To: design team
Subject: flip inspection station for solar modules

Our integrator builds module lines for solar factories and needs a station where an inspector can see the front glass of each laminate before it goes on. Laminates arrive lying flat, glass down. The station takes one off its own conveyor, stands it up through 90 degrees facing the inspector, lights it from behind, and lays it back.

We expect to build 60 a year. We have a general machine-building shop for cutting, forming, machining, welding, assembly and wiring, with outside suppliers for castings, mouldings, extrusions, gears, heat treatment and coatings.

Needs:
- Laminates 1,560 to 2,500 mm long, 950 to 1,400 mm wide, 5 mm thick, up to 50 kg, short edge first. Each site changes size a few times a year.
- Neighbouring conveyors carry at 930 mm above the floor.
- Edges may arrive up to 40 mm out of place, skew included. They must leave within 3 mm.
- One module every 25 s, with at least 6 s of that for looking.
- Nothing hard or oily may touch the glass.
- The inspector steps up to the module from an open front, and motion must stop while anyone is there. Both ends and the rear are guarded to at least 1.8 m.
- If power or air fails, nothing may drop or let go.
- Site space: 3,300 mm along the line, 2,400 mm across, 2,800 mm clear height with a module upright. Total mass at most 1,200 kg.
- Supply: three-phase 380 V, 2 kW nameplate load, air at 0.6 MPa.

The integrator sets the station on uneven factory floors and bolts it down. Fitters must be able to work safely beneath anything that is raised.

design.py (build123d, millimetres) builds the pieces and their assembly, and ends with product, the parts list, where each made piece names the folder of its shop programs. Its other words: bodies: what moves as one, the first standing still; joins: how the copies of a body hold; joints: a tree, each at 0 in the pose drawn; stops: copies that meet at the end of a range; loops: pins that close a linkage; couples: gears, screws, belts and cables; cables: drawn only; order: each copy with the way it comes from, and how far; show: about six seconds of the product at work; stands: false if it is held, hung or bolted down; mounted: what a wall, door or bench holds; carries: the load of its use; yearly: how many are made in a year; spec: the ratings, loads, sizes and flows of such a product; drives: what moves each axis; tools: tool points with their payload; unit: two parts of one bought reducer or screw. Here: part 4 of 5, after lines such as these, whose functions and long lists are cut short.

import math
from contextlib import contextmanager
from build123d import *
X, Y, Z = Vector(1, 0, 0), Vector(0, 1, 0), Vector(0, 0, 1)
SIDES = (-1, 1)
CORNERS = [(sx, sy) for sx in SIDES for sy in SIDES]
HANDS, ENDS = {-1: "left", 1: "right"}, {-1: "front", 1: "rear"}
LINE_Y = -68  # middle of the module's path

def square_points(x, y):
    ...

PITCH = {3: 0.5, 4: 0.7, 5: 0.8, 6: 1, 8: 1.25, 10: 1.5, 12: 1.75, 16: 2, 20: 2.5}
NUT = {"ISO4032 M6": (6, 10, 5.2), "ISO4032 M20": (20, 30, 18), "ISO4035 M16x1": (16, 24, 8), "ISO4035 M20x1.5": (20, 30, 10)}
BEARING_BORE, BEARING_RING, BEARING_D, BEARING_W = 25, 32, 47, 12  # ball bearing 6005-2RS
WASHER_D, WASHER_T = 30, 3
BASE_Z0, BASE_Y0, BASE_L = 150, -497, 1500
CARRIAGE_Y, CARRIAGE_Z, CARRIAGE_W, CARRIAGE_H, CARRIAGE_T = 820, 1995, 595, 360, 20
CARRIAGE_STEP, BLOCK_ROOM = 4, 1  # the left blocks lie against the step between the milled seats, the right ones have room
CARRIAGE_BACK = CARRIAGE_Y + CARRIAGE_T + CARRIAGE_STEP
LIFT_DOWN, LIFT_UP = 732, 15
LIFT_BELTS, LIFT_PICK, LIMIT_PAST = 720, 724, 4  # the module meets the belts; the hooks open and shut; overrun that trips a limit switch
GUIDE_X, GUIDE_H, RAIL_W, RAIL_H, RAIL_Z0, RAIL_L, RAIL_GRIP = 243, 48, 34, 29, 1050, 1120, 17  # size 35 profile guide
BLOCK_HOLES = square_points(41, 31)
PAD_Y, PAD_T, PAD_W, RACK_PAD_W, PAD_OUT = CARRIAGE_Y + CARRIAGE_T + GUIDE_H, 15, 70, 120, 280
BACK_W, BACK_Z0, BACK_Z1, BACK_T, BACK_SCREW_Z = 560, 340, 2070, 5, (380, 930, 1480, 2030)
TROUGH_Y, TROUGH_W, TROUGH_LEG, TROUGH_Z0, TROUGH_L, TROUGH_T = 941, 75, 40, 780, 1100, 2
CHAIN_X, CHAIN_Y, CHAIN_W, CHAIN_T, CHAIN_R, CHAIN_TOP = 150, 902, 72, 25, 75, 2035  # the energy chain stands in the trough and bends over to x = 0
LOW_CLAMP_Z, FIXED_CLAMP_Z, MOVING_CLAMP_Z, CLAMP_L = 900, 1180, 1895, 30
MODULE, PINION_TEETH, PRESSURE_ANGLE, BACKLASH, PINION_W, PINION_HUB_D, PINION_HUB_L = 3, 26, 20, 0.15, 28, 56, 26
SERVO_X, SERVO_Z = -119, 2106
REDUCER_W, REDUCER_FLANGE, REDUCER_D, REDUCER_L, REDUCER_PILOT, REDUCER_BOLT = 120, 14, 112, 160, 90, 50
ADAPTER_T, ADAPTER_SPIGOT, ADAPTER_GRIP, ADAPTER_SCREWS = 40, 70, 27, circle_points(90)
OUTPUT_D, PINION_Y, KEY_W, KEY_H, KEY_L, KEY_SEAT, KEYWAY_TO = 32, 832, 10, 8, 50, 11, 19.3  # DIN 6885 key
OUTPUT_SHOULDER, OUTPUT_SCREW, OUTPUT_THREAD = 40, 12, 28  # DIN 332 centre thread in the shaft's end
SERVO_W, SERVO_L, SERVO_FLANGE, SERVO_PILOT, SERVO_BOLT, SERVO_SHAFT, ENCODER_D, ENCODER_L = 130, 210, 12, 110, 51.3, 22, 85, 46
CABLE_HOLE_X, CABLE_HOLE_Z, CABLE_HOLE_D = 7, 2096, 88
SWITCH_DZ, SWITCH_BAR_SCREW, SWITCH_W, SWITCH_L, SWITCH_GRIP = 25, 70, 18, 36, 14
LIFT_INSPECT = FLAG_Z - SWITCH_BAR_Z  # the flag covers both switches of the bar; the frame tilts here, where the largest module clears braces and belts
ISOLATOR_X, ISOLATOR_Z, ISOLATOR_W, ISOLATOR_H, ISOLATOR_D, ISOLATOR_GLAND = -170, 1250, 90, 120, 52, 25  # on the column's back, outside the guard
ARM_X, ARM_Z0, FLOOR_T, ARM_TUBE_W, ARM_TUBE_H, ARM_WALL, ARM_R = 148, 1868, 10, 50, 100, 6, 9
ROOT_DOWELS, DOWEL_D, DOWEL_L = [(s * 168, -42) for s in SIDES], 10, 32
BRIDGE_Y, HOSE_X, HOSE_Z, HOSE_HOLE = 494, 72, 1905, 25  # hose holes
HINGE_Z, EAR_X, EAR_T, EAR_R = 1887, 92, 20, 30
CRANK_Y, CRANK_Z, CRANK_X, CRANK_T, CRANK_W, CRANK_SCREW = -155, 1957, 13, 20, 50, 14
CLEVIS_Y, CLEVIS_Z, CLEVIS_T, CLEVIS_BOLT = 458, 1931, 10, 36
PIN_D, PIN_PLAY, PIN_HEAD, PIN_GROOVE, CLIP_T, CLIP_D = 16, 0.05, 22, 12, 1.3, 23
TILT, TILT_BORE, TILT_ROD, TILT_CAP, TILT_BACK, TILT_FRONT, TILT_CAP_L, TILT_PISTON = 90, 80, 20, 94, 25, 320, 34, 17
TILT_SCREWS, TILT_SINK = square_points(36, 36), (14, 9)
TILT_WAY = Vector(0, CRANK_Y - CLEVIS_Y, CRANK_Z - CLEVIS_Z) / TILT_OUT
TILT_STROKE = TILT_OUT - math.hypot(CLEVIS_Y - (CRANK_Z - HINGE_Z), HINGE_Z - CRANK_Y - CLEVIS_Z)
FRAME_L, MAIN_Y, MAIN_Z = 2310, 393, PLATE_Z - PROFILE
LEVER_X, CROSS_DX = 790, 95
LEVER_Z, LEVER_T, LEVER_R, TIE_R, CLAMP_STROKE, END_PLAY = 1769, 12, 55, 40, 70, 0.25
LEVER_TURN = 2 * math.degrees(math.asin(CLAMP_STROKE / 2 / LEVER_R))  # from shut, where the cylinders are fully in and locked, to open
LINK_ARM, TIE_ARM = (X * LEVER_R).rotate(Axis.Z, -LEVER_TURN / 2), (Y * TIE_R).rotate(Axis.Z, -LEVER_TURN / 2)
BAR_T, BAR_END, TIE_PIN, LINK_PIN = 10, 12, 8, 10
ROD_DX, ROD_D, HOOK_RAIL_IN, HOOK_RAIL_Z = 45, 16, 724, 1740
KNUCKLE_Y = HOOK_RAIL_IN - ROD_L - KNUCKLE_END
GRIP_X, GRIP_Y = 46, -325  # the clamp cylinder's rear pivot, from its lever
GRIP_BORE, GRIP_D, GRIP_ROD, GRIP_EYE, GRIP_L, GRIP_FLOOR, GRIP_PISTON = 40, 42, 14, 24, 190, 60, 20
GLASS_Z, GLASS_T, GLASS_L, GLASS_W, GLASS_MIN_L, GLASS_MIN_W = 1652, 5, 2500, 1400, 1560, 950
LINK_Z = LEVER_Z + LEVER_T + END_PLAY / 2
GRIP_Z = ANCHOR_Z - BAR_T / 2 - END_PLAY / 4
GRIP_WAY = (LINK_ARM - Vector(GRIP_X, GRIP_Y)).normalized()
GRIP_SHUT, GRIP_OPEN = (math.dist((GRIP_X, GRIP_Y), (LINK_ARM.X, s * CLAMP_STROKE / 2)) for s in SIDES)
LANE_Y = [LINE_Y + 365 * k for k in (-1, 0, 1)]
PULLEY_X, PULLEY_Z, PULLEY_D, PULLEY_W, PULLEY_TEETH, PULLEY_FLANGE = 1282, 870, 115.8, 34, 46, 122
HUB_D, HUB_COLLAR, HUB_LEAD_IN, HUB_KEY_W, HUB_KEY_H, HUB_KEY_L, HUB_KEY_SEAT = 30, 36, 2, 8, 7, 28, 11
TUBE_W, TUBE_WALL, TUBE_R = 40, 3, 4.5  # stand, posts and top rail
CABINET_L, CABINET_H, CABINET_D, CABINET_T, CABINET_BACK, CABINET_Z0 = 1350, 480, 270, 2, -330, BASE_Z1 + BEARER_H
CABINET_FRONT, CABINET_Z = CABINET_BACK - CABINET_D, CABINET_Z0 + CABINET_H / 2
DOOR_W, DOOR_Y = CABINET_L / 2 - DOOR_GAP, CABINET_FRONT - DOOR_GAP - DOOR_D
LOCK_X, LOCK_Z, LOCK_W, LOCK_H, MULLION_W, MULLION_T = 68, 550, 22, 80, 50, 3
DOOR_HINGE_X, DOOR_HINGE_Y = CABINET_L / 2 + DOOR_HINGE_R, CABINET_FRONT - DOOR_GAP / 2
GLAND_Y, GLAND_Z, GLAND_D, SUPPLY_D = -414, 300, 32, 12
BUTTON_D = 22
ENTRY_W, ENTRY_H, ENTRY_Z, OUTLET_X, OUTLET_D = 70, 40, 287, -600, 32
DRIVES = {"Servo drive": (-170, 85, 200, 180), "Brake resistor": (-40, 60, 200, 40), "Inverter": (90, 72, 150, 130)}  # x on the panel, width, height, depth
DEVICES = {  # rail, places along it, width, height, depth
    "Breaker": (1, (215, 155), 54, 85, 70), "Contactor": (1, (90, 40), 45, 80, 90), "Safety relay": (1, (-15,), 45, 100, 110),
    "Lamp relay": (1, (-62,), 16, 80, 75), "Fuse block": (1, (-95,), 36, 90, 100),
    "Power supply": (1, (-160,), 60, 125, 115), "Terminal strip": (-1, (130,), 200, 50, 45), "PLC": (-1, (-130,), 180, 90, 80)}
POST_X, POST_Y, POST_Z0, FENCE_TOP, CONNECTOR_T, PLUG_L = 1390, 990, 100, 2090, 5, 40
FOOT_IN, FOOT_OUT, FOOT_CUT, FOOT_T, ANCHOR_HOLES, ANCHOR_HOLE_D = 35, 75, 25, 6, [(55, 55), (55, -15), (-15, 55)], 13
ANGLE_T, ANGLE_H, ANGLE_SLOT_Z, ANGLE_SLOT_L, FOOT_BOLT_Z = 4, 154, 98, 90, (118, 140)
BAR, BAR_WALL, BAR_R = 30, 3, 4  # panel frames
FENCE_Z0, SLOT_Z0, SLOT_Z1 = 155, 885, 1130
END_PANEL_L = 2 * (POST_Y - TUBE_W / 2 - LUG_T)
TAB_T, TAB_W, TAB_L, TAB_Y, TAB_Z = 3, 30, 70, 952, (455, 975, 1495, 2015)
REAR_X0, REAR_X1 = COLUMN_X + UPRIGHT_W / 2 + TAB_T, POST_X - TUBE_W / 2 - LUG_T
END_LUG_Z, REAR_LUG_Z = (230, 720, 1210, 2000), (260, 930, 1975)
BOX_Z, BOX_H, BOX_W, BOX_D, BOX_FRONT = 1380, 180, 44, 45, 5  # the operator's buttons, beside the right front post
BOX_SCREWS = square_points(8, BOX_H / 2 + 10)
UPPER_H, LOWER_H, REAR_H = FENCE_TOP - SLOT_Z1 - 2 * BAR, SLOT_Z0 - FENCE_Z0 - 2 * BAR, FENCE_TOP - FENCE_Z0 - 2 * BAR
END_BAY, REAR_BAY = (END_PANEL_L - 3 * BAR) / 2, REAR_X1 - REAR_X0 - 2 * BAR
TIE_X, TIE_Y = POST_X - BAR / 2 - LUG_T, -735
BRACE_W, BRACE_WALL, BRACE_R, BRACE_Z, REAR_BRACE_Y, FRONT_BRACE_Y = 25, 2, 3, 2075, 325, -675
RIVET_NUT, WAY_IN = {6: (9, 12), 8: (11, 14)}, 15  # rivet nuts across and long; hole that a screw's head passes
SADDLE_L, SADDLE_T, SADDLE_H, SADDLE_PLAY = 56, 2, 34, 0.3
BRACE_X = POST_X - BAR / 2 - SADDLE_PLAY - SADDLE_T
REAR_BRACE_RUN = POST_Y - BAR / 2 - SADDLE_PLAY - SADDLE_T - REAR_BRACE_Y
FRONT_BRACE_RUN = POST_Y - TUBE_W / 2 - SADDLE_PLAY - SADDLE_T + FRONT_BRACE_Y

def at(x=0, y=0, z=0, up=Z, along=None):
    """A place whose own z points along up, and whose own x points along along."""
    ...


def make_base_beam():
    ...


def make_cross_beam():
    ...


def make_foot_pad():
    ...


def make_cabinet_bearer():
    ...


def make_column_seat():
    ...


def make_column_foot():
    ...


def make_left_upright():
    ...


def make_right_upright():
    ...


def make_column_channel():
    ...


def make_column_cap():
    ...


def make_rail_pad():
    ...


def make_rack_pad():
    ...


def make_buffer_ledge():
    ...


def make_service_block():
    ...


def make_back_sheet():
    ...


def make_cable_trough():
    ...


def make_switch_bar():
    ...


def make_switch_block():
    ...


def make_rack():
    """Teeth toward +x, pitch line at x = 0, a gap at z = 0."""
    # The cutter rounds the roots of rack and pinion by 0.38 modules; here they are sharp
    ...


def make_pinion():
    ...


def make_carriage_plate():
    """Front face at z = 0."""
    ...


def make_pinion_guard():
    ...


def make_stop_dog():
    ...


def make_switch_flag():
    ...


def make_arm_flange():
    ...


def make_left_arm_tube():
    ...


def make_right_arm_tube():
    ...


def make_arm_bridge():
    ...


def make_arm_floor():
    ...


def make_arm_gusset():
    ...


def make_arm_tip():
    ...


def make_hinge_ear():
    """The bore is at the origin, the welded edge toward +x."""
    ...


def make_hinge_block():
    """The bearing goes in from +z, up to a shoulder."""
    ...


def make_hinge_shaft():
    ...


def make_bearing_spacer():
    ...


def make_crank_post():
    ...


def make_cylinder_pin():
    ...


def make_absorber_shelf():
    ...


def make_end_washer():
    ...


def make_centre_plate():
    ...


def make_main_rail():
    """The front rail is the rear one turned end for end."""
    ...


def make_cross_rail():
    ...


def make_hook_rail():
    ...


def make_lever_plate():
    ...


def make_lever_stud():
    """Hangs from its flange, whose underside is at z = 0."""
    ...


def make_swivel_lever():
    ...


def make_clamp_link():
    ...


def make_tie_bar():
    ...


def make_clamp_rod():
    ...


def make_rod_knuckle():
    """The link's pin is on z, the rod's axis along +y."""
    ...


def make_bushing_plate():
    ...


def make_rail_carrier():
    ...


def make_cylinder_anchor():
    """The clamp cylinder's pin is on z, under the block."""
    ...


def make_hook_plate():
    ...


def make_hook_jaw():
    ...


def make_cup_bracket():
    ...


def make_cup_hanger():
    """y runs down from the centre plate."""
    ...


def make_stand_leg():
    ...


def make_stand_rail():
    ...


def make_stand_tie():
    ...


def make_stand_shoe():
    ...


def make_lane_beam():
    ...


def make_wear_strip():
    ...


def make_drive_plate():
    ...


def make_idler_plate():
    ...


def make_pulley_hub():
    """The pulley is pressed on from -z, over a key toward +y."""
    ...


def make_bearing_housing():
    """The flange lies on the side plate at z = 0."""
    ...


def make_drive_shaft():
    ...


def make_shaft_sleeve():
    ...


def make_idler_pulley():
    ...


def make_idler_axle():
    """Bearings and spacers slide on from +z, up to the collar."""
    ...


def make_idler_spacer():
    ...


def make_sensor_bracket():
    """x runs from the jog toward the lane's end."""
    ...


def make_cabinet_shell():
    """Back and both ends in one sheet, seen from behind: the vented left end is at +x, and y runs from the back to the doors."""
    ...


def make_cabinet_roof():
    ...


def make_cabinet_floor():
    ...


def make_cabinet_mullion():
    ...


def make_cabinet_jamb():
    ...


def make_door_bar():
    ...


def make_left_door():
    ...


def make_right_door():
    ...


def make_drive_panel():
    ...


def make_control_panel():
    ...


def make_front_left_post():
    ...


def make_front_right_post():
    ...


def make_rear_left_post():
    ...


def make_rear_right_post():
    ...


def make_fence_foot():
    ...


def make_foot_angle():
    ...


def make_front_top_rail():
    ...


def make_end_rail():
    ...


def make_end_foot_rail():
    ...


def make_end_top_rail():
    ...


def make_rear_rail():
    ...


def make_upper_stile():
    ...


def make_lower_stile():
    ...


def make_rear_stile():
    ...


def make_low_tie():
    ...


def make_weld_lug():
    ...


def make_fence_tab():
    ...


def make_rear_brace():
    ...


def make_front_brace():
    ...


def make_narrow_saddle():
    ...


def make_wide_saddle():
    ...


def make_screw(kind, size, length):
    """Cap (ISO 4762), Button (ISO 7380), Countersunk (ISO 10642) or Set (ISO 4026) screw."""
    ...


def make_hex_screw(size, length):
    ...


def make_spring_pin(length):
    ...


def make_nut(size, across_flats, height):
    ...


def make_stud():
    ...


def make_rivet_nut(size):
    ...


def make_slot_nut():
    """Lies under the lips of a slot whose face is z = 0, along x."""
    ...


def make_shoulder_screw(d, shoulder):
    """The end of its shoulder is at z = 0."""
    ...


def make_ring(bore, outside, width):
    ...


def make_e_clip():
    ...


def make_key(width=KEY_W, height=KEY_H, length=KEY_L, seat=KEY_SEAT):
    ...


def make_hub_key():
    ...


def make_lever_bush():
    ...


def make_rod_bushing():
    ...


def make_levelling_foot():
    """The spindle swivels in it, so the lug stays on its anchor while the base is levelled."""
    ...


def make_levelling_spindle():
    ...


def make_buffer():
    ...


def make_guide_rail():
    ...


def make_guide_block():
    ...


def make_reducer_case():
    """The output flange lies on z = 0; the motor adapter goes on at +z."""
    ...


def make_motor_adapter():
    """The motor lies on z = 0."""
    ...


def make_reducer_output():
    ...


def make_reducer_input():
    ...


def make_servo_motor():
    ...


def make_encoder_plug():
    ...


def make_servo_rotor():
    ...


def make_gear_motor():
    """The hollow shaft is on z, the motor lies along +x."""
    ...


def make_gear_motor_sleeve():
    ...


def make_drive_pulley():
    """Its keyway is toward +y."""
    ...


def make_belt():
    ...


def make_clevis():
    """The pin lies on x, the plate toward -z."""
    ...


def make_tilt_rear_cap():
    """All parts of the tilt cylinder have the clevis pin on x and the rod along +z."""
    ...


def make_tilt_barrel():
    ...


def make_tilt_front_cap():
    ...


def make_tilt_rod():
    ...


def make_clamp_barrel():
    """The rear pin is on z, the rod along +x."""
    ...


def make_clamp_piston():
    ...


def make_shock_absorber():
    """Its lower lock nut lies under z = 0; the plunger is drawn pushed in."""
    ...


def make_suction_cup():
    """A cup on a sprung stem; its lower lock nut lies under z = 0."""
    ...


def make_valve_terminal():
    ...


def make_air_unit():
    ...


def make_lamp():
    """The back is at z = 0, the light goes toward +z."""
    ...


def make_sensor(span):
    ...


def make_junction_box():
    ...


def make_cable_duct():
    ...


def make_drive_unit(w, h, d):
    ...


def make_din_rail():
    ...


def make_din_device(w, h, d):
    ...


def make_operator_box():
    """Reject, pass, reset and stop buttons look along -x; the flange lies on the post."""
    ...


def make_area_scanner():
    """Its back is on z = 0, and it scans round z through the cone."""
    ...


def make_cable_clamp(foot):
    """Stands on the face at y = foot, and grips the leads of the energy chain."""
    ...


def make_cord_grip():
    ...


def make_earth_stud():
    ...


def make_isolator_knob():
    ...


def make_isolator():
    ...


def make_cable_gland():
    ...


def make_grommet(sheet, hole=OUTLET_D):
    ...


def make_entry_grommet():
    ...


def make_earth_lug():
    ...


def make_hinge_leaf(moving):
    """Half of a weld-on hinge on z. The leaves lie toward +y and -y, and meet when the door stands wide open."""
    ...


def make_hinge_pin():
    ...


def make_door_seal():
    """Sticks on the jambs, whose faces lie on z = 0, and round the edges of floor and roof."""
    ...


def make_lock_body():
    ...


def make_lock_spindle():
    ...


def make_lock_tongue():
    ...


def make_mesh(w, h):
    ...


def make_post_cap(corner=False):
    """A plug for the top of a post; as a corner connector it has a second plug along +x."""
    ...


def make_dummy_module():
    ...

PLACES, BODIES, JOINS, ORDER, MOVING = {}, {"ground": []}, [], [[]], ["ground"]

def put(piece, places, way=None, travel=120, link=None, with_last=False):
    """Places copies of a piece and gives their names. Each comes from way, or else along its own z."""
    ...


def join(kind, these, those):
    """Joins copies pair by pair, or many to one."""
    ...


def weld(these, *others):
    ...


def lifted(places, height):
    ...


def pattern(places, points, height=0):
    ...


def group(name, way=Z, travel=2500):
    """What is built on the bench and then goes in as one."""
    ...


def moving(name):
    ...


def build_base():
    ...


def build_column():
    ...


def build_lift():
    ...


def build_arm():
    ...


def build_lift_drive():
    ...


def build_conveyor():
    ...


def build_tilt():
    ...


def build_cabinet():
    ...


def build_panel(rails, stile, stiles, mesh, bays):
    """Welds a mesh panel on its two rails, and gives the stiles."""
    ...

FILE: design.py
def build_fence():
    half, inside = TUBE_W / 2, TUBE_W / 2 - TUBE_WALL
    for sx, sy in CORNERS:
        x, y, along, out = sx * POST_X, sy * POST_Y, X * sx if sx == sy else Y * sy, half + ANGLE_T
        with group(f"{ENDS[sy]} {HANDS[sx]} post"):
            foot = put("Fence foot", at(x, y, 0, Z, along))
            weld(put("Foot angle", at(x + sx * out, y + sy * out, FOOT_T, Z, -along)), *foot)
            nuts = [at(x + sx * half, y, FOOT_BOLT_Z[0], X * sx), at(x, y + sy * half, FOOT_BOLT_Z[1], Y * sy)]
            with group(f"{ENDS[sy]} {HANDS[sx]} tube"):
                tube = put(f"{ENDS[sy].title()} {HANDS[sx]} post", at(x, y, POST_Z0))
                join("crimp", put("Rivet nut M8", nuts), tube)
            put("Button screw M8x20", lifted(nuts, ANGLE_T))
    for s in SIDES:
        x, middle = s * POST_X, s * (REAR_X0 + REAR_X1) / 2
        with group(f"{HANDS[s]} rear panel", Y):
            rails = put("Rear rail", [at(middle, POST_Y, FENCE_Z0 + BAR / 2, X * s, Y * -s), at(middle, POST_Y, FENCE_TOP - BAR / 2, X * s)])
            stiles = [at(s * edge, POST_Y, FENCE_Z0 + BAR) for edge in (REAR_X0 + BAR / 2, REAR_X1 - BAR / 2)]
            inner, outer = build_panel(rails, "Rear stile", stiles, "Rear mesh", [at(middle, POST_Y, FENCE_Z0 + BAR + REAR_H / 2, Y)])
            weld(put("Fence tab", [at(s * (REAR_X0 - TAB_T / 2), TAB_Y, z, X) for z in TAB_Z], X * -s), inner)
            weld(put("Pale lug", [at(s * REAR_X1, POST_Y, z, X * s) for z in REAR_LUG_Z]), outer)
        put("Button screw M6x12", [at(s * REAR_X0, TAB_Y, z, X * s) for z in TAB_Z])
        put("Button screw M8x12", [at(x - s * inside, POST_Y, z, X * s) for z in REAR_LUG_Z])
        for level, z0, height, top, lugs in (("Lower", FENCE_Z0, LOWER_H, "End rail", END_LUG_Z[:2]), ("Upper", SLOT_Z1, UPPER_H, "End top rail", END_LUG_Z[2:])):
            with group(f"{HANDS[s]} {level.lower()} panel", X * s):
                rails = put("End rail" if level == "Upper" else "End foot rail", at(x, 0, z0 + BAR / 2, Y, X * s)) + put(top, at(x, 0, z0 + height + 1.5 * BAR, Y, -X))
                stiles = [at(x, k * (END_BAY + BAR), z0 + BAR) for k in (-1, 0, 1)]
                stiles = build_panel(rails, f"{level} stile", stiles, f"{level} mesh", [at(x, k * (END_BAY + BAR) / 2, z0 + BAR + height / 2, X) for k in SIDES])
                join("weld", put("Black lug", [at(x, k * END_PANEL_L / 2, z, Y * k) for z in lugs for k in SIDES]), stiles[::2])
            put("Button screw M8x12", [at(x, k * (POST_Y - inside), z, Y * k) for z in lugs for k in SIDES])
    box = [at(POST_X + half, -POST_Y, BOX_Z, X)]
    put("Operator box", box)
    put("Cap screw M3x8", pattern(box, BOX_SCREWS, 3))
    with group("low tie", -Y):
        tie = put("Low tie", at(-TIE_X, TIE_Y, FENCE_Z0 + BAR / 2, X))
        weld(put("Black lug", [at(s * TIE_X, TIE_Y, FENCE_Z0 + BAR / 2, X * s) for s in SIDES]), *tie)
    ORDER[-1][-1].update({"from": list(-Z), "travel": 100})
    put("Button screw M8x12", [at(s * (POST_X - BAR / 2 + BAR_WALL), TIE_Y, FENCE_Z0 + BAR / 2, X * s) for s in SIDES])
    join("press", put("Post cap", [at(s * POST_X, POST_Y, FENCE_TOP) for s in SIDES]), ["Rear left post-1", "Rear right post-1"])
    with group("top rail"):
        rail = put("Front top rail", at(0, -POST_Y, FENCE_TOP - half, X))
        for s in SIDES:
            connector = put("Corner connector", at(s * POST_X, -POST_Y, FENCE_TOP, Z, X * -s), X * s)
            join("press", rail + [f"Front {HANDS[s]} post-1"], connector)
    for sx, sy in CORNERS:
        y, run = (REAR_BRACE_Y, REAR_BRACE_RUN) if sy > 0 else (FRONT_BRACE_Y, FRONT_BRACE_RUN)
        on_end, on_side = (sx * POST_X, y, FENCE_TOP + SADDLE_T), (sx * (BRACE_X - run), sy * POST_Y, FENCE_TOP + SADDLE_T)
        number = SIDES.index(sx) + 1
        rails = [f"End top rail-{number}", f"Rear rail-{2 * number}" if sy > 0 else "Front top rail-1"]
        join("crimp", put("Rivet nut M6", lifted([at(*on_end), at(*on_side)], -SADDLE_T)), rails)
        with group(f"{ENDS[sy]} {HANDS[sx]} brace"):
            strut = put(f"{ENDS[sy].title()} brace", at(sx * (BRACE_X - run / 2), y + sy * run / 2, BRACE_Z, Vector(-sx, sy), Vector(-sx, -sy)))
            weld(put("Narrow saddle", at(*on_end, Y), Z) + put("Narrow saddle" if sy > 0 else "Wide saddle", at(*on_side, X, -Y), Z), *strut)
        put("Button screw M6x16", [at(*on_end), at(*on_side)])


def build_station():
    build_base()
    build_column()
    build_conveyor()
    build_lift()
    with moving("carriage"):
        build_arm()
        build_lift_drive()
        build_tilt()
    put("Dummy module", at(0, LINE_Y, GLASS_Z), -X, 3000, link="module")
    build_cabinet()
    build_fence()


build_station()


def copies(name, piece):
    return [place * piece for place in PLACES[name]]


if __name__ == "__main__":
    assembly = Compound(children=[
        *copies("Base beam", make_base_beam()),  # Base beam
        *copies("Cross beam", make_cross_beam()),  # Cross beam
        *copies("Foot pad", make_foot_pad()),  # Foot pad
        *copies("Cabinet bearer", make_cabinet_bearer()),  # Cabinet bearer
        *copies("Column seat", make_column_seat()),  # Column seat
        *copies("Earth stud", make_earth_stud()),  # Earth stud
        *copies("Nut M20", make_nut(*NUT["ISO4032 M20"])),  # Nut M20
        *copies("Levelling spindle", make_levelling_spindle()),  # Levelling spindle
        *copies("Levelling foot", make_levelling_foot()),  # Levelling foot
        *copies("Area scanner", make_area_scanner()),  # Area scanner
        *copies("Button screw M6x12", make_screw("Button", 6, 12)),  # Button screw M6x12
        *copies("Column foot", make_column_foot()),  # Column foot
        *copies("Left upright", make_left_upright()),  # Left upright
        *copies("Right upright", make_right_upright()),  # Right upright
        *copies("Column channel", make_column_channel()),  # Column channel
        *copies("Service block", make_service_block()),  # Service block
        *copies("Column cap", make_column_cap()),  # Column cap
        *copies("Rack pad", make_rack_pad()),  # Rack pad
        *copies("Rail pad", make_rail_pad()),  # Rail pad
        *copies("Buffer ledge", make_buffer_ledge()),  # Buffer ledge
        *copies("Washer M16", make_ring(17, 30, 3)),  # Washer M16
        *copies("Cap screw M16x40", make_screw("Cap", 16, 40)),  # Cap screw M16x40
        *copies("Cable trough", make_cable_trough()),  # Cable trough
        *copies("Low cable clamp", make_cable_clamp(TROUGH_Y - TROUGH_T)),  # Low cable clamp
        *copies("Fixed cable clamp", make_cable_clamp(TROUGH_Y - TROUGH_T)),  # Fixed cable clamp
        *copies("Nut M6", make_nut(*NUT["ISO4032 M6"])),  # Nut M6
        *copies("Back sheet", make_back_sheet()),  # Back sheet
        *copies("Column grommet", make_grommet(BACK_T)),  # Column grommet
        *copies("Air unit", make_air_unit()),  # Air unit
        *copies("Button screw M5x8", make_screw("Button", 5, 8)),  # Button screw M5x8
        *copies("Hex screw M20x100", make_hex_screw(20, 100)),  # Hex screw M20x100
        *copies("Switch bar", make_switch_bar()),  # Switch bar
        *copies("Switch block", make_switch_block()),  # Switch block
        *copies("Cap screw M6x30", make_screw("Cap", 6, 30)),  # Cap screw M6x30
        *copies("Lift switch", make_sensor(SWITCH_L)),  # Lift switch
        *copies("Cap screw M3x20", make_screw("Cap", 3, 20)),  # Cap screw M3x20
        *copies("Cable duct", make_cable_duct()),  # Cable duct
        *copies("Stand rail", make_stand_rail()),  # Stand rail
        *copies("Stand tie", make_stand_tie()),  # Stand tie
        *copies("Stand leg", make_stand_leg()),  # Stand leg
        *copies("Stand shoe", make_stand_shoe()),  # Stand shoe
        *copies("Cap screw M10x20", make_screw("Cap", 10, 20)),  # Cap screw M10x20
        *copies("Lane beam", make_lane_beam()),  # Lane beam
        *copies("Slot nut", make_slot_nut()),  # Slot nut
        *copies("Wear strip", make_wear_strip()),  # Wear strip
        *copies("Countersunk screw M4x10", make_screw("Countersunk", 4, 10)),  # Countersunk screw M4x10
        *copies("Pulley hub", make_pulley_hub()),  # Pulley hub
        *copies("Hub key", make_hub_key()),  # Hub key
        *copies("Drive pulley", make_drive_pulley()),  # Drive pulley
        *copies("Idler pulley", make_idler_pulley()),  # Idler pulley
        *copies("Bearing spacer", make_bearing_spacer()),  # Bearing spacer
        *copies("Bearing inner ring", make_ring(BEARING_BORE, BEARING_RING, BEARING_W)),  # Bearing inner ring
        *copies("Bearing outer ring", make_ring(BEARING_RING + 0.1, BEARING_D, BEARING_W)),  # Bearing outer ring
        *copies("Idler axle", make_idler_axle()),  # Idler axle
        *copies("Idler spacer", make_idler_spacer()),  # Idler spacer
        *copies("Belt", make_belt()),  # Belt
        *copies("Drive plate", make_drive_plate()),  # Drive plate
        *copies("Idler plate", make_idler_plate()),  # Idler plate
        *copies("Spring pin", make_spring_pin(50)),  # Spring pin
        *copies("Long spring pin", make_spring_pin(60)),  # Long spring pin
        *copies("Sensor bracket", make_sensor_bracket()),  # Sensor bracket
        *copies("Bearing housing", make_bearing_housing()),  # Bearing housing
        *copies("Button screw M6x60", make_screw("Button", 6, 60)),  # Button screw M6x60
        *copies("Button screw M6x70", make_screw("Button", 6, 70)),  # Button screw M6x70
        *copies("Hex screw M5x70", make_hex_screw(5, 70)),  # Hex screw M5x70
        *copies("Cap screw M6x12", make_screw("Cap", 6, 12)),  # Cap screw M6x12
        *copies("Shaft sleeve", make_shaft_sleeve()),  # Shaft sleeve
        *copies("Drive shaft", make_drive_shaft()),  # Drive shaft
        *copies("End washer", make_end_washer()),  # End washer
        *copies("Button screw M8x20", make_screw("Button", 8, 20)),  # Button screw M8x20
        *copies("Gear motor", make_gear_motor()),  # Gear motor
        *copies("Gear motor sleeve", make_gear_motor_sleeve()),  # Gear motor sleeve
        *copies("Cap screw M6x90", make_screw("Cap", 6, 90)),  # Cap screw M6x90
        *copies("Module sensor", make_sensor(SWITCH_L)),  # Module sensor
        *copies("Guide rail", make_guide_rail()),  # Guide rail
        *copies("Cap screw M8x30", make_screw("Cap", 8, 30)),  # Cap screw M8x30
        *copies("Guide block", make_guide_block()),  # Guide block
        *copies("Rack", make_rack()),  # Rack
        *copies("Cap screw M8x40", make_screw("Cap", 8, 40)),  # Cap screw M8x40
        *copies("Buffer", make_buffer()),  # Buffer
        *copies("Carriage plate", make_carriage_plate()),  # Carriage plate
        *copies("Stop dog", make_stop_dog()),  # Stop dog
        *copies("Moving cable clamp", make_cable_clamp(CARRIAGE_BACK)),  # Moving cable clamp
        *copies("Carriage grommet", make_grommet(CARRIAGE_T + CARRIAGE_STEP, CABLE_HOLE_D)),  # Carriage grommet
        *copies("Dowel", make_ring(0, DOWEL_D, DOWEL_L)),  # Dowel
        *copies("Switch flag", make_switch_flag()),  # Switch flag
        *copies("Button screw M5x12", make_screw("Button", 5, 12)),  # Button screw M5x12
        *copies("Arm flange", make_arm_flange()),  # Arm flange
        *copies("Left arm tube", make_left_arm_tube()),  # Left arm tube
        *copies("Right arm tube", make_right_arm_tube()),  # Right arm tube
        *copies("Arm bridge", make_arm_bridge()),  # Arm bridge
        *copies("Arm floor", make_arm_floor()),  # Arm floor
        *copies("Arm tip", make_arm_tip()),  # Arm tip
        *copies("Arm gusset", make_arm_gusset()),  # Arm gusset
        *copies("Hinge ear", make_hinge_ear()),  # Hinge ear
        *copies("Cap screw M12x35", make_screw("Cap", 12, 35)),  # Cap screw M12x35
        *copies("Arm grommet", make_grommet(ARM_TUBE_W, HOSE_HOLE)),  # Arm grommet
        *copies("Clevis", make_clevis()),  # Clevis
        *copies("Cap screw M10x25", make_screw("Cap", 10, 25)),  # Cap screw M10x25
        *copies("Valve terminal", make_valve_terminal()),  # Valve terminal
        *copies("Cap screw M6x16", make_screw("Cap", 6, 16)),  # Cap screw M6x16
        *copies("Absorber shelf", make_absorber_shelf()),  # Absorber shelf
        *copies("Shock absorber", make_shock_absorber()),  # Shock absorber
        *copies("Thin nut M20", make_nut(*NUT["ISO4035 M20x1.5"])),  # Thin nut M20
        *copies("Level switch", make_sensor((-SWITCH_L, 8))),  # Level switch
        *copies("Reducer case", make_reducer_case()),  # Reducer case
        *copies("Reducer input", make_reducer_input()),  # Reducer input
        *copies("Reducer output", make_reducer_output()),  # Reducer output
        *copies("Key", make_key()),  # Key
        *copies("Pinion", make_pinion()),  # Pinion
        *copies("Wide washer M12", make_ring(13, 37, WASHER_T)),  # Wide washer M12
        *copies("Button screw M12x25", make_screw("Button", 12, 25)),  # Button screw M12x25
        *copies("Motor adapter", make_motor_adapter()),  # Motor adapter
        *copies("Cap screw M6x40", make_screw("Cap", 6, 40)),  # Cap screw M6x40
        *copies("Pinion guard", make_pinion_guard()),  # Pinion guard
        *copies("Servo motor", make_servo_motor()),  # Servo motor
        *copies("Servo rotor", make_servo_rotor()),  # Servo rotor
        *copies("Cap screw M8x25", make_screw("Cap", 8, 25)),  # Cap screw M8x25
        *copies("Encoder plug", make_encoder_plug()),  # Encoder plug
        *copies("Main rail", make_main_rail()),  # Main rail
        *copies("Cross rail", make_cross_rail()),  # Cross rail
        *copies("Button screw M8x60", make_screw("Button", 8, 60)),  # Button screw M8x60
        *copies("Centre plate", make_centre_plate()),  # Centre plate
        *copies("Cap screw M6x25", make_screw("Cap", 6, 25)),  # Cap screw M6x25
        *copies("Hinge block", make_hinge_block()),  # Hinge block
        *copies("Crank post", make_crank_post()),  # Crank post
        *copies("Cap screw M10x30", make_screw("Cap", 10, 30)),  # Cap screw M10x30
        *copies("Cap screw M10x35", make_screw("Cap", 10, 35)),  # Cap screw M10x35
        *copies("Cord grip", make_cord_grip()),  # Cord grip
        *copies("Button screw M6x16", make_screw("Button", 6, 16)),  # Button screw M6x16
        *copies("Junction box", make_junction_box()),  # Junction box
        *copies("Cylinder anchor", make_cylinder_anchor()),  # Cylinder anchor
        *copies("Cap screw M6x70", make_screw("Cap", 6, 70)),  # Cap screw M6x70
        *copies("Bushing plate", make_bushing_plate()),  # Bushing plate
        *copies("Button screw M6x20", make_screw("Button", 6, 20)),  # Button screw M6x20
        *copies("Rod bushing", make_rod_bushing()),  # Rod bushing
        *copies("Cap screw M4x12", make_screw("Cap", 4, 12)),  # Cap screw M4x12
        *copies("Lever plate", make_lever_plate()),  # Lever plate
        *copies("Lever stud", make_lever_stud()),  # Lever stud
        *copies("Cup bracket", make_cup_bracket()),  # Cup bracket
        *copies("Cup hanger", make_cup_hanger()),  # Cup hanger
        *copies("Suction cup", make_suction_cup()),  # Suction cup
        *copies("Thin nut M16", make_nut(*NUT["ISO4035 M16x1"])),  # Thin nut M16
        *copies("Rod knuckle", make_rod_knuckle()),  # Rod knuckle
        *copies("Rod stud", make_stud()),  # Rod stud
        *copies("Clamp rod", make_clamp_rod()),  # Clamp rod
        *copies("Hook rail", make_hook_rail()),  # Hook rail
        *copies("Front carrier", make_rail_carrier()),  # Front carrier
        *copies("Button screw M6x25", make_screw("Button", 6, 25)),  # Button screw M6x25
        *copies("Hook plate", make_hook_plate()),  # Hook plate
        *copies("Hook jaw", make_hook_jaw()),  # Hook jaw
        *copies("Button screw M5x16", make_screw("Button", 5, 16)),  # Button screw M5x16
        *copies("Cap screw M6x35", make_screw("Cap", 6, 35)),  # Cap screw M6x35
        *copies("Rear carrier", make_rail_carrier()),  # Rear carrier
        *copies("Swivel lever", make_swivel_lever()),  # Swivel lever
        *copies("Lever bush", make_lever_bush()),  # Lever bush
        *copies("Clamp link", make_clamp_link()),  # Clamp link
        *copies("Clamp barrel", make_clamp_barrel()),  # Clamp barrel
        *copies("Clamp piston", make_clamp_piston()),  # Clamp piston
        *copies("Long shoulder screw", make_shoulder_screw(LINK_PIN, 2 * BAR_T)),  # Long shoulder screw
        *copies("Shoulder screw", make_shoulder_screw(LINK_PIN, BAR_T)),  # Shoulder screw
        *copies("Tie bar", make_tie_bar()),  # Tie bar
        *copies("Small shoulder screw", make_shoulder_screw(TIE_PIN, BAR_T)),  # Small shoulder screw
        *copies("Lamp", make_lamp()),  # Lamp
        *copies("Hinge shaft", make_hinge_shaft()),  # Hinge shaft
        *copies("Set screw M8x16", make_screw("Set", 8, 16)),  # Set screw M8x16
        *copies("Tilt rod", make_tilt_rod()),  # Tilt rod
        *copies("Tilt barrel", make_tilt_barrel()),  # Tilt barrel
        *copies("Tilt rear cap", make_tilt_rear_cap()),  # Tilt rear cap
        *copies("Tilt front cap", make_tilt_front_cap()),  # Tilt front cap
        *copies("Cylinder pin", make_cylinder_pin()),  # Cylinder pin
        *copies("Retaining clip", make_e_clip()),  # Retaining clip
        *copies("Dummy module", make_dummy_module()),  # Dummy module
        *copies("Cabinet shell", make_cabinet_shell()),  # Cabinet shell
        *copies("Pale lug", make_weld_lug()),  # Pale lug
        *copies("Cabinet floor", make_cabinet_floor()),  # Cabinet floor
        *copies("Cabinet roof", make_cabinet_roof()),  # Cabinet roof
        *copies("Cabinet mullion", make_cabinet_mullion()),  # Cabinet mullion
        *copies("Cabinet jamb", make_cabinet_jamb()),  # Cabinet jamb
        *copies("Hinge fixed leaf", make_hinge_leaf(False)),  # Hinge fixed leaf
        *copies("Cabinet grommet", make_grommet(CABINET_T)),  # Cabinet grommet
        *copies("Entry grommet", make_entry_grommet()),  # Entry grommet
        *copies("Control panel", make_control_panel()),  # Control panel
        *copies("Earth lock washer", make_ring(5.3, 10, 1)),  # Earth lock washer
        *copies("Earth lug", make_earth_lug()),  # Earth lug
        *copies("DIN rail", make_din_rail()),  # DIN rail
        *copies("Breaker", make_din_device(*DEVICES["Breaker"][2:])),  # Breaker
        *copies("Contactor", make_din_device(*DEVICES["Contactor"][2:])),  # Contactor
        *copies("Safety relay", make_din_device(*DEVICES["Safety relay"][2:])),  # Safety relay
        *copies("Lamp relay", make_din_device(*DEVICES["Lamp relay"][2:])),  # Lamp relay
        *copies("Fuse block", make_din_device(*DEVICES["Fuse block"][2:])),  # Fuse block
        *copies("Power supply", make_din_device(*DEVICES["Power supply"][2:])),  # Power supply
        *copies("Terminal strip", make_din_device(*DEVICES["Terminal strip"][2:])),  # Terminal strip
        *copies("PLC", make_din_device(*DEVICES["PLC"][2:])),  # PLC
        *copies("Drive panel", make_drive_panel()),  # Drive panel
        *copies("Servo drive", make_drive_unit(*DRIVES["Servo drive"][1:])),  # Servo drive
        *copies("Brake resistor", make_drive_unit(*DRIVES["Brake resistor"][1:])),  # Brake resistor
        *copies("Inverter", make_drive_unit(*DRIVES["Inverter"][1:])),  # Inverter
        *copies("Button screw M8x16", make_screw("Button", 8, 16)),  # Button screw M8x16
        *copies("Cable gland", make_cable_gland()),  # Cable gland
        *copies("Gland nut", make_nut(GLAND_D, 41, 7)),  # Gland nut
        *copies("Isolator knob", make_isolator_knob()),  # Isolator knob
        *copies("Isolator", make_isolator()),  # Isolator
        *copies("Door seal", make_door_seal()),  # Door seal
        *copies("Lock tongue", make_lock_tongue()),  # Lock tongue
        *copies("Left door", make_left_door()),  # Left door
        *copies("Door bar", make_door_bar()),  # Door bar
        *copies("Hinge moving leaf", make_hinge_leaf(True)),  # Hinge moving leaf
        *copies("Lock body", make_lock_body()),  # Lock body
        *copies("Lock spindle", make_lock_spindle()),  # Lock spindle
        *copies("Button screw M5x40", make_screw("Button", 5, 40)),  # Button screw M5x40
        *copies("Hinge pin", make_hinge_pin()),  # Hinge pin
        *copies("Right door", make_right_door()),  # Right door
        *copies("Fence foot", make_fence_foot()),  # Fence foot
        *copies("Foot angle", make_foot_angle()),  # Foot angle
        *copies("Front left post", make_front_left_post()),  # Front left post
        *copies("Rivet nut M8", make_rivet_nut(8)),  # Rivet nut M8
        *copies("Rear left post", make_rear_left_post()),  # Rear left post
        *copies("Front right post", make_front_right_post()),  # Front right post
        *copies("Rear right post", make_rear_right_post()),  # Rear right post
        *copies("Rear rail", make_rear_rail()),  # Rear rail
        *copies("Rear stile", make_rear_stile()),  # Rear stile
        *copies("Rear mesh", make_mesh(REAR_BAY, REAR_H)),  # Rear mesh
        *copies("Fence tab", make_fence_tab()),  # Fence tab
        *copies("Button screw M8x12", make_screw("Button", 8, 12)),  # Button screw M8x12
        *copies("End foot rail", make_end_foot_rail()),  # End foot rail
        *copies("End rail", make_end_rail()),  # End rail
        *copies("Lower stile", make_lower_stile()),  # Lower stile
        *copies("Lower mesh", make_mesh(END_BAY, LOWER_H)),  # Lower mesh
        *copies("Black lug", make_weld_lug()),  # Black lug
        *copies("End top rail", make_end_top_rail()),  # End top rail
        *copies("Upper stile", make_upper_stile()),  # Upper stile
        *copies("Upper mesh", make_mesh(END_BAY, UPPER_H)),  # Upper mesh
        *copies("Operator box", make_operator_box()),  # Operator box
        *copies("Cap screw M3x8", make_screw("Cap", 3, 8)),  # Cap screw M3x8
        *copies("Low tie", make_low_tie()),  # Low tie
        *copies("Post cap", make_post_cap()),  # Post cap
        *copies("Front top rail", make_front_top_rail()),  # Front top rail
        *copies("Corner connector", make_post_cap(corner=True)),  # Corner connector
        *copies("Rivet nut M6", make_rivet_nut(6)),  # Rivet nut M6
        *copies("Front brace", make_front_brace()),  # Front brace
        *copies("Narrow saddle", make_narrow_saddle()),  # Narrow saddle
        *copies("Wide saddle", make_wide_saddle()),  # Wide saddle
        *copies("Rear brace", make_rear_brace()),  # Rear brace
    ])


# ---------------------------------------------------------------- the product

def made(material, finish, *names, folder=None):
    return {name: {"folder": folder or name.lower().replace(" ", "_"), "material": material, "finish": finish} for name in names}


def bought(name, finish, material, grams, *threads, **more):
    return {"bought": name, "finish": finish, "material": material, "grams": grams, **({"threads": list(threads)} if threads else {}), **more}


def thread(d, start, end, male=False, pitch=None):
    """A thread between two points, or between two heights on z."""
    start, end = ([0, 0, p] if isinstance(p, (int, float)) else list(p) for p in (start, end))
    return {"male": male, "d": d, "pitch": pitch or PITCH[d], "from": start, "to": end}


def joint(name, kind, on, place, axis, span=None, moves=None, **more):
    return {"name": name, "type": kind, "on": on, "moves": moves or name, "at": list(place), "axis": list(axis), **({"range": span} if span else {}), **more}


STEEL, S355, SHEET, C45, ALUMINIUM, EXTRUDED = "mild steel S235", "structural steel S355", "steel DC01", "steel C45", "aluminium 6061-T6", "aluminium 6063-T6"
TEAL, GREY, DARK, BEIGE, PALE, BLACK = "#3f8f8a paint", "#7d7e79 paint", "#4a4a48 paint", "#bab7aa paint", "#c9c7bd paint", "#262624 paint"
ANODISED, ZINC, BLACKENED, PLASTIC = "aluminium", "zinc steel", "blackened steel", "#d8d8d4 plastic"
GUIDE = "profile rail guide HGW35CA with sealed flange blocks, rail 1120"
REDUCER = "planetary gearbox 120, ratio 20, with clamp hub and keyed output shaft 32 for 6 kN radial load"
CHAIN = "energy chain 18 x 57, radius 75, 1050 long, with end brackets and strain relief"
LEVELLER = "swivel levelling foot M20, 100 across, with anchor lug"
SERVO = "AC servo motor 130, 380 V 1.5 kW 7.2 N m, with 24 V brake and absolute encoder"
GEAR_MOTOR = "right-angle gear motor 380 V 0.2 kW, ratio 22, hollow hexagon shaft 17, with encoder"
TILT_CYLINDER = "compact air cylinder ISO 21287 80 x 210, cushioned, with rear end lock, swivel flange, rod eye, pilot check valves and reed switches"
CLAMP_CYLINDER = "air cylinder 40 x 70, with rear end lock, rod eye, pilot check valves and reed switches"
LOCK, HINGE = "quarter-turn cabinet lock with key cylinder and spring clip", "weld-on hinge 40, 180 degrees"
BEARING = "ball bearing 6005-2RS, 25 x 47 x 12, sealed and greased for life"
ISOLATOR = "enclosed lockable isolator switch 3-pole 400 V 20 A, with two cable glands"
STANDARDS = {"Cap": "ISO4762", "Button": "ISO7380", "Countersunk": "ISO10642", "Set": "ISO4026", "Hex": "ISO4017"}

PIECES = {
    **made(STEEL, TEAL, "Base beam", "Cross beam", "Foot pad", "Cabinet bearer", "Column seat", "Column foot", "Left upright", "Right upright",
           "Column channel", "Service block", "Column cap", "Buffer ledge", "Absorber shelf"),
    **made(STEEL, GREY, "Rail pad", "Rack pad", "Back sheet", "Carriage plate", "Arm flange", "Left arm tube", "Right arm tube", "Arm bridge", "Arm floor", "Arm gusset",
           "Arm tip", "Hinge ear", "Hinge block", "Crank post", "Stand leg", "Stand rail", "Stand tie", "Stand shoe", "Drive plate", "Idler plate",
           "Shaft sleeve", "Sensor bracket", "Cup bracket", "Cup hanger"),
    **made(STEEL, ZINC, "Stop dog", "End washer", "Swivel lever", "Clamp link", "Fence foot", "Foot angle", "Rod knuckle", "Cylinder anchor", "Drive panel", "Control panel"),
    **made(STEEL, PALE, "Front left post", "Front right post", "Rear left post", "Rear right post", "Front top rail",
           "Rear rail", "Rear stile", "Fence tab", "Rear brace", "Front brace", "Narrow saddle", "Wide saddle", "Tie bar"),
    **made(STEEL, BLACK, "End rail", "End foot rail", "End top rail", "Upper stile", "Lower stile", "Low tie"),
    **made(STEEL, PALE, "Pale lug", folder="weld_lug"), **made(STEEL, BLACK, "Black lug", folder="weld_lug"),
    **made(SHEET, BEIGE, "Cabinet shell", "Cabinet roof", "Cabinet floor", "Cabinet mullion"),
    **made(STEEL, BEIGE, "Cabinet jamb", "Left door", "Right door", "Door bar"),
    **made(SHEET, DARK, "Cable trough", "Pinion guard"), **made(S355, "#9db899 paint", "Switch flag"),
    **made(C45, BLACKENED, "Rack", "Drive shaft", "Pulley hub"), **made("case-hardening steel 16MnCr5", BLACKENED, "Pinion"),
    **made(C45, ZINC, "Hinge shaft", "Cylinder pin", "Lever stud", "Idler axle", "Idler spacer", "Bearing spacer"),
    **made("hardened shaft steel", "steel", "Clamp rod"),
    **made(ALUMINIUM, ANODISED, "Switch bar", "Switch block", "Centre plate", "Lever plate", "Bushing plate", "Hook plate", "Idler pulley", "Bearing housing"),
    **made(ALUMINIUM, "#9a9b96 paint", "Front carrier", folder="rail_carrier"), **made(ALUMINIUM, "#2f7d35 paint", "Rear carrier", folder="rail_carrier"),
    **made(EXTRUDED, ANODISED, "Main rail", "Cross rail", "Hook rail", "Lane beam"),
    **made("acetal (POM)", "#55554f plastic", "Hook jaw"), **made("HDPE", "#128a17 plastic", "Wear strip"),
    **{name: {"bought": f"{STANDARDS[name.split()[0]]} {name.split()[2]}"} for name in PLACES if name.split()[0] in STANDARDS},
    **{f"Nut M{size}": {"bought": f"ISO4032 M{size}"} for size in (6, 20)},
    "Thin nut M16": {"bought": "ISO4035 M16x1"},
    "Thin nut M20": {"bought": "ISO4035 M20x1.5"},
    "Dowel": {"bought": f"ISO2338 {DOWEL_D}x{DOWEL_L}"},

    "Retaining clip": {"bought": f"DIN6799 {PIN_GROOVE}"},
    "Bearing inner ring": bought(BEARING, "steel", "steel", 28),
    "Bearing outer ring": bought(BEARING, "steel", "steel", 52),
    "Slot nut": bought("T-slot nut M6, slot 8", ZINC, "steel", 12, thread(6, -2, -10.5)),
    "Small shoulder screw": bought("hardened shoulder screw 8 x 10, M6 x 9", BLACKENED, "steel", 12, thread(6, 0, -9, True)),
    "Shoulder screw": bought("hardened shoulder screw 10 x 10, M8 x 10", BLACKENED, "steel", 22, thread(8, 0, -10, True)),
    "Long shoulder screw": bought("hardened shoulder screw 10 x 20, M8 x 10", BLACKENED, "steel", 28, thread(8, 0, -10, True)),
    **{f"Rivet nut M{size}": bought(f"blind rivet nut M{size}, small head", ZINC, "steel", grams, thread(size, -4, -RIVET_NUT[size][1])) for size, grams in ((6, 3), (8, 5))},
    "Rod stud": {"bought": "ROD M8x25"},
    "Washer M16": {"bought": "ISO7089 M16"},
    "Wide washer M12": bought("large washer ISO 7093, 13 x 37 x 3", ZINC, "steel", 22),
    "Button screw M12x25": bought("button head screw M12 x 25, class 10.9", BLACKENED, "steel", 32, thread(12, 0, -25, True)),
    "Key": bought(f"parallel key DIN 6885 A {KEY_W} x {KEY_H} x {KEY_L}", "steel", "steel", 30),
    "Hub key": bought(f"parallel key DIN 6885 A 8 x 7 x {HUB_KEY_L}", "steel", "steel", 12),
    "Spring pin": bought("slotted spring pin ISO 8752 5 x 50", BLACKENED, "spring steel", 5),
    "Long spring pin": bought("slotted spring pin ISO 8752 5 x 60", BLACKENED, "spring steel", 6),
    "Lever bush": bought("flanged dry-running acetal bush 16 x 20 x 12", PLASTIC, "acetal (POM)", 2),
    "Rod bushing": bought("flanged housing with two oil-free bronze bushes, 16 x 28 x 70", "steel", "steel", 230),
    "Levelling foot": bought(LEVELLER, ZINC, "steel", 790),
    "Levelling spindle": bought(LEVELLER, ZINC, "steel", 400, thread(20, 40, BASE_Z0 + 15, True)),
    "Buffer": bought("polyurethane buffer 40 x 60, 90 Shore A, with M10 stud", "black rubber", "TPU", 110, thread(10, 0, -10, True)),
    "Guide rail": bought(GUIDE, "#6fa468 paint", "steel", 7000),
    "Guide block": bought(GUIDE, "steel", "steel", 1560, *(thread(10, (x, GUIDE_H, z), (x, GUIDE_H - 18, z)) for x, z in BLOCK_HOLES)),
    "Reducer case": bought(REDUCER, "#b4b4b0 paint", "steel", 6500, *(thread(6, (x, y, REDUCER_L - ADAPTER_T), (x, y, REDUCER_L - ADAPTER_T - 16)) for x, y in ADAPTER_SCREWS)),
    "Motor adapter": bought("adapter plate 130 for a 120 gearhead", "#b4b4b0 paint", "aluminium", 1350, *(thread(8, (x, y, 0), (x, y, -20)) for x, y in square_points(SERVO_BOLT, SERVO_BOLT))),
    "Reducer output": bought(REDUCER, "steel", "steel", 1300, thread(OUTPUT_SCREW, *(CARRIAGE_Y - PINION_Y - PINION_HUB_L - PINION_W + z for z in (0, OUTPUT_THREAD)))),
    "Reducer input": bought(REDUCER, "steel", "steel", 550),
    "Servo motor": bought(SERVO, "#9c9c98 paint", "aluminium", 8200, thread(22, (0, ENCODER_D / 2, SERVO_L + 22), (0, ENCODER_D / 2 + 10, SERVO_L + 22), True, 1)),
    "Encoder plug": bought("keyed circular encoder plug, 9 poles", "#2f5f35 plastic", "PA6", 25, thread(22, 0, 10, False, 1)),
    "Servo rotor": bought(SERVO, "steel", "steel", 3300),
    "Gear motor": bought(GEAR_MOTOR, "#2f7fb5 paint", "aluminium", 8500),
    "Gear motor sleeve": bought(GEAR_MOTOR, "steel", "steel", 520),
    "Drive pulley": bought("flanged timing pulley HTD 8M-30, 46 teeth, bore 30 with keyway", ANODISED, "aluminium", 870),
    "Belt": bought("timing belt HTD 8M-30, polyurethane with green backing, welded endless 5496", "#128a17 rubber", "TPU", 1100),
    "Clevis": bought("rear clevis for an 80 cylinder", "black paint", "steel", 900),
    "Tilt barrel": bought(TILT_CYLINDER, ANODISED, "aluminium", 1900, *(thread(8, (x, y, TILT_BACK + TILT_CAP_L), (x, y, TILT_FRONT - TILT_CAP_L)) for x, y in TILT_SCREWS)),
    "Tilt rear cap": bought(TILT_CYLINDER, "#123f5c paint", "aluminium", 850),
    "Tilt front cap": bought(TILT_CYLINDER, "#123f5c paint", "aluminium", 780),
    "Tilt rod": bought(TILT_CYLINDER, "chrome", "steel", 1450),
    "Clamp barrel": bought(CLAMP_CYLINDER, "stainless steel", "stainless steel 304", 520),
    "Clamp piston": bought(CLAMP_CYLINDER, "chrome", "steel", 380),
    "Shock absorber": bought("hydraulic shock absorber M20x1.5, stroke 20", BLACKENED, "steel", 230, thread(20, 0, 80, True, 1.5)),
    "Suction cup": bought("suction cup 50 with self-closing flow valve, on a spring plunger M16x1, stroke 30", "#b4b4b0 paint", "aluminium", 110, thread(16, 0, 34, True, 1)),
    "Valve terminal": bought("valve terminal 24 V 8 W with inputs, throttles, separate coil supply for the tilt valve, and vacuum ejector with check valve", "#3a3a3a plastic", "aluminium", 1500),
    "Air unit": bought("filter regulator G3/8 with dump valve 24 V and pressure switch", PLASTIC, "aluminium", 1400),
    "Lamp": bought("LED batten 24 V 12 W, 940 long, with link plugs", "#62625d paint", "aluminium", 420),
    "Lift switch": bought("inductive proximity switch 24 V, 18 x 18 x 36, range 5", "#2a9a35 plastic", "PBT-GF30", 30),
    "Level switch": bought("all-metal proximity switch 24 V, 18 x 18 x 44, range 8", "#b0a018 plastic", "PBT-GF30", 35),
    "Module sensor": bought("photoelectric sensor 24 V, diffuse", "black plastic", "ABS", 40),
    "Junction box": bought("terminal box 24 V 10 A with cable glands, M12 sensor sockets and air manifold", "#3a3a3a plastic", "PA6-GF30", 350),
    "Cable duct": bought("steel cable trunking 80 x 80", "#6a6a66 paint", "steel", 5400),
    "Servo drive": bought("servo drive 380 V 1.5 kW, 5.4 A, 17 A peak, with brake output and STO", "#2c2c2c plastic", "PC-ABS V0", 2700),
    "Brake resistor": bought("braking resistor 100 ohm 300 W", ANODISED, "aluminium", 900),
    "Inverter": bought("frequency inverter 380 V 0.4 kW, 1.5 A, with STO", "#2c2c2c plastic", "PC-ABS V0", 1200),
    "DIN rail": bought("top-hat rail EN 60715 35 x 7.5", ZINC, "steel", 200),
    "Breaker": bought("circuit breaker 3-pole 400 V C10, rail clip", PLASTIC, "PA6 V0", 360),
    "Contactor": bought("contactor 400 V 12 A, coil 24 V, rail clip", PLASTIC, "PA6 V0", 480),
    "Safety relay": bought("configurable safety relay 24 V, three inputs of two channels, eight safe outputs 2 A, rail clip", "#e0c020 plastic", "PA6 V0", 320),
    "Power supply": bought("power supply 380 V to 24 V 240 W, rail clip", ANODISED, "aluminium", 1000),
    "PLC": bought("PLC 24 V, 24 inputs, 16 outputs, with Ethernet, rail clip", "#55585c plastic", "PC-ABS V0", 650),
    "Terminal strip": bought("terminal blocks 500 V 32 A, 4 mm2, with earth terminals, rail clip", "#8a8d90 plastic", "PA6 V0", 400),
    "Operator box": bought("button box 24 V with two-channel emergency stop, reset, pass and reject", "#d8d8d4 plastic", "PA6-GF30", 300),
    "Area scanner": bought("safety laser scanner 24 V 4 W, protective field 3 m, with bracket", "#e0c020 paint", "aluminium", 800),
    "Fuse block": bought("electronic fuse 24 V, channels of 4, 4, 2 and 3 A, rail clip", "#8a8d90 plastic", "PA6 V0", 170),
    "Lamp relay": bought("two-pole relay 24 V 8 A, rail clip", "#8a8d90 plastic", "PA6 V0", 70),
    "Low cable clamp": bought("strain relief block for five cables", "black plastic", "PA6-GF30", 70),
    "Fixed cable clamp": bought(CHAIN, "black plastic", "PA6-GF30", 70),
    "Moving cable clamp": bought(CHAIN, "black plastic", "PA6-GF30", 90),
    "Cord grip": bought("cord grip for five leads of 6", "black plastic", "PA6-GF30", 15),
    "Earth stud": bought("weld-on earth stud M6 with lock washer, lug and nut", ZINC, STEEL, 11),
    "Isolator knob": bought(ISOLATOR, "#e0c020 plastic", "PA6", 70, thread(BUTTON_D, 0, -14, True, 1.5)),
    "Isolator": bought(ISOLATOR, PLASTIC, "PC V0", 380, thread(BUTTON_D, ISOLATOR_D, ISOLATOR_D - 14, False, 1.5)),
    "Cable gland": bought("cable gland M32", "black plastic", "PA6", 35, thread(GLAND_D, 0, -12, True, 1.5)),
    "Gland nut": bought("lock nut M32x1.5", "black plastic", "PA6", 6, thread(GLAND_D, 0, 7, False, 1.5)),
    "Cabinet grommet": bought("rubber grommet 32 for 2 mm sheet", "black rubber", "rubber EPDM", 4),
    "Column grommet": bought("rubber grommet 32 for 5 mm sheet", "black rubber", "rubber EPDM", 4),
    "Carriage grommet": bought("rubber lead-through sleeve 88 x 24", "black rubber", "rubber EPDM", 28),
    "Arm grommet": bought("rubber lead-through sleeve 25 x 50", "black rubber", "rubber EPDM", 14),
    "Entry grommet": bought("rectangular rubber grommet 70 x 40 for 2 mm sheet", "black rubber", "rubber EPDM", 5),
    "Earth lug": bought("earth ring lug M5, 4 mm2", ZINC, "copper", 2),
    "Earth lock washer": bought("toothed lock washer M5", ZINC, "steel", 0.4),
    "Hinge fixed leaf": bought(f"frame leaf of a {HINGE}", BEIGE, STEEL, 21),
    "Hinge moving leaf": bought(f"door leaf of a {HINGE}", BEIGE, STEEL, 14),
    "Hinge pin": bought("knurled pin 4 x 40", "stainless steel", "stainless steel 304", 4),
    "Door seal": bought("self-adhesive door gasket, EPDM foam", "black rubber", "foam", 90),
    "Lock body": bought(LOCK, "black paint", "zinc", 110),
    "Lock spindle": bought(LOCK, "black paint", "zinc", 28),
    "Lock tongue": bought("cam for a quarter-turn lock", ZINC, "steel", 34, thread(5, 3, 9)),
    "Upper mesh": bought("welded wire mesh 40 x 40 x 3, 913 x 900", BLACK, STEEL, 2280),
    "Lower mesh": bought("welded wire mesh 40 x 40 x 3, 913 x 670", BLACK, STEEL, 1700),
    "Rear mesh": bought("welded wire mesh 40 x 40 x 3, 1000 x 1875", PALE, STEEL, 5200),
    "Post cap": bought("ribbed tube plug 40 x 40", "white plastic", "PA6", 15),
    "Corner connector": bought("corner connector for square tube 40 x 40", "#2f86c0 plastic", "PA6-GF30", 110),
    "Dummy module": bought("dummy solar laminate 2500 x 1400", "#96968f paint", "glass", 25000, prop=True),
}

LEVERS = [(s, HANDS[s], Vector(s * LEVER_X, LINE_Y, LEVER_Z + LEVER_T / 2)) for s in SIDES]
LINK_MID, TIE_MID = LINK_Z + BAR_T / 2, LEVER_Z - BAR_T / 2
INSPECT = {"lift": -LIFT_INSPECT}
FEED = 500
JOINTS = [
    joint("belts", "hinge", "ground", (-PULLEY_X, LINE_Y, PULLEY_Z), Y, moves="drive shaft"),
    *(joint(f"idler {n}", "hinge", "ground", (PULLEY_X, y, PULLEY_Z), Y) for n, y in enumerate(LANE_Y, 1)),
    joint("lift", "slide", "ground", (0, PAD_Y - RAIL_H / 2, CARRIAGE_Z), Z, [-LIFT_DOWN, LIFT_UP], "carriage"),
    joint("pinion", "hinge", "carriage", (SERVO_X, CARRIAGE_Y, SERVO_Z), Y),
    joint("servo rotor", "hinge", "carriage", (SERVO_X, CARRIAGE_Y - REDUCER_L - SERVO_L / 2, SERVO_Z), Y),
    joint("tilt", "hinge", "carriage", (0, 0, HINGE_Z), -X, [0, TILT], "frame", after=INSPECT, holds_by=["Tilt barrel-1", "Tilt rod-1"]),
    joint("tilt barrel", "hinge", "carriage", (0, CLEVIS_Y, CLEVIS_Z), -X),
    joint("tilt rod", "slide", "tilt barrel", Vector(0, CLEVIS_Y, CLEVIS_Z) + TILT_WAY * TILT_FRONT, TILT_WAY, [-TILT_STROKE, 0], after=INSPECT),
    joint("clamps", "hinge", "frame", LEVERS[0][2], Z, [0, LEVER_TURN], "left lever"),
    joint("right lever", "hinge", "frame", LEVERS[1][2], Z),
    *(joint(f"{ENDS[e]} clamp", "slide", "frame", (LEVER_X + e * ROD_DX, LINE_Y + e * MAIN_Y, MAIN_Z), Y * e, [0, CLAMP_STROKE]) for e in SIDES),
    *(joint(f"{ENDS[e]} tie bar", "hinge", "left lever", TIE_ARM * e + (-LEVER_X, LINE_Y, TIE_MID), Z) for e in SIDES),
    *(joint(f"{hand} {ENDS[e]} link", "hinge", f"{hand} lever", LINK_ARM * e + (hub.X, LINE_Y, LINK_MID), Z) for s, hand, hub in LEVERS for e in SIDES),
    *(joint(f"{hand} barrel", "hinge", "frame", (hub.X + GRIP_X, LINE_Y + GRIP_Y, GRIP_Z), Z) for s, hand, hub in LEVERS),
    *(joint(f"{hand} piston", "slide", f"{hand} barrel", Vector(hub.X + GRIP_X, LINE_Y + GRIP_Y, GRIP_Z) + GRIP_WAY * GRIP_L, GRIP_WAY,
            [0, GRIP_OPEN - GRIP_SHUT]) for s, hand, hub in LEVERS),
    joint("module", "slide", "frame", (0, LINE_Y, GLASS_Z), X, [0, GLASS_L], comes_out=True, after={"lift": -LIFT_BELTS, "clamps": LEVER_TURN}),
    *(joint(f"{HANDS[s]} door", "hinge", "ground", (s * DOOR_HINGE_X, DOOR_HINGE_Y, CABINET_Z), Z * s, [0, 180], after={f"{HANDS[s]} lock": 90}) for s in SIDES),
    *(joint(f"{HANDS[s]} lock", "hinge", f"{HANDS[s]} door", (s * LOCK_X, DOOR_Y, LOCK_Z), Y) for s in SIDES),  # a quarter turn between inner stops
]
LOOPS = [
    {"between": ["tilt rod", "frame"], "at": [0, CRANK_Y, CRANK_Z], "axis": list(X)},
    *({"between": [f"{ENDS[e]} tie bar", "right lever"], "at": list(TIE_ARM * e + (LEVER_X, LINE_Y, TIE_MID)), "axis": list(Z)} for e in SIDES),
    *({"between": [f"{hand} {ENDS[e]} link", f"{ENDS[e]} clamp"], "at": [hub.X + e * ROD_DX, LINE_Y + e * KNUCKLE_Y, LINK_MID], "axis": list(Z)} for s, hand, hub in LEVERS for e in SIDES),
    *({"between": [f"{hand} piston", f"{hand} lever"], "at": list(LINK_ARM + (hub.X, LINE_Y, GRIP_Z)), "axis": list(Z)} for s, hand, hub in LEVERS),
]


def cable(d, finish, *route):
    """A cable along straight runs with bends of 3.3 diameters, or of a corner's fourth number. A link's name in the route carries the corners after it."""
    corners, link = [], "ground"
    for item in route:
        if isinstance(item, str):
            link = item
        else:
            x, y, z, radius = (*item, 3.3 * d)[:4]
            corners.append((link, Vector(x, y, z), radius))
    ways = [(b[1] - a[1]).normalized() for a, b in zip(corners, corners[1:])]
    through = [(*corners[0][:2], ways[0])]
    for (link, corner, radius), before, after in zip(corners[1:], ways, ways[1:]):
        reach = radius * math.tan(math.radians(before.get_angle(after)) / 2)
        for point, way in ((corner - before * reach, before), (corner + after * reach, after)):
            if (point - through[-1][1]).length > 0.01:
                through.append((link, point, way))
    return {"d": d, "finish": finish, "through": [[link, list(point), list(way)] for link, point, way in through + [(*corners[-1][:2], ways[-1])]]}


def terminal(name, side, across=0, deep=25, copy=0):
    """A terminal on the top (1) or the underside (-1) of a device in the cabinet."""
    height = {**DRIVES, **DEVICES}[name][-2]
    return PLACES[name][copy].position + Vector(across, -deep, side * height / 2)


def wire(d, finish, start, end, z):
    """From terminal to terminal in the cabinet, running across at height z."""
    return cable(d, finish, start, (start.X, start.Y, z), (end.X, end.Y, z), end)


def to_entry(start, x, z):
    """From a terminal down to the cabinet's floor, in line with an opening in its back."""
    return start, (start.X, start.Y, z), (x, start.Y, z)


def outlet(start, way, y, x):
    """From a terminal out through the round grommet as far as y, and across to x."""
    dx, dz = OUTLET_WAYS[way]
    return *to_entry(start, OUTLET_X + dx, ENTRY_Z + dz), (OUTLET_X + dx, y, ENTRY_Z + dz), (x, y, ENTRY_Z + dz)


def chain_run(y):
    return (CHAIN_X, y, FIXED_CLAMP_Z + CLAMP_L / 2), "carriage", (CHAIN_X, y, CHAIN_TOP, CHAIN_R), (CHAIN_X - 2 * CHAIN_R, y, CHAIN_TOP, CHAIN_R)
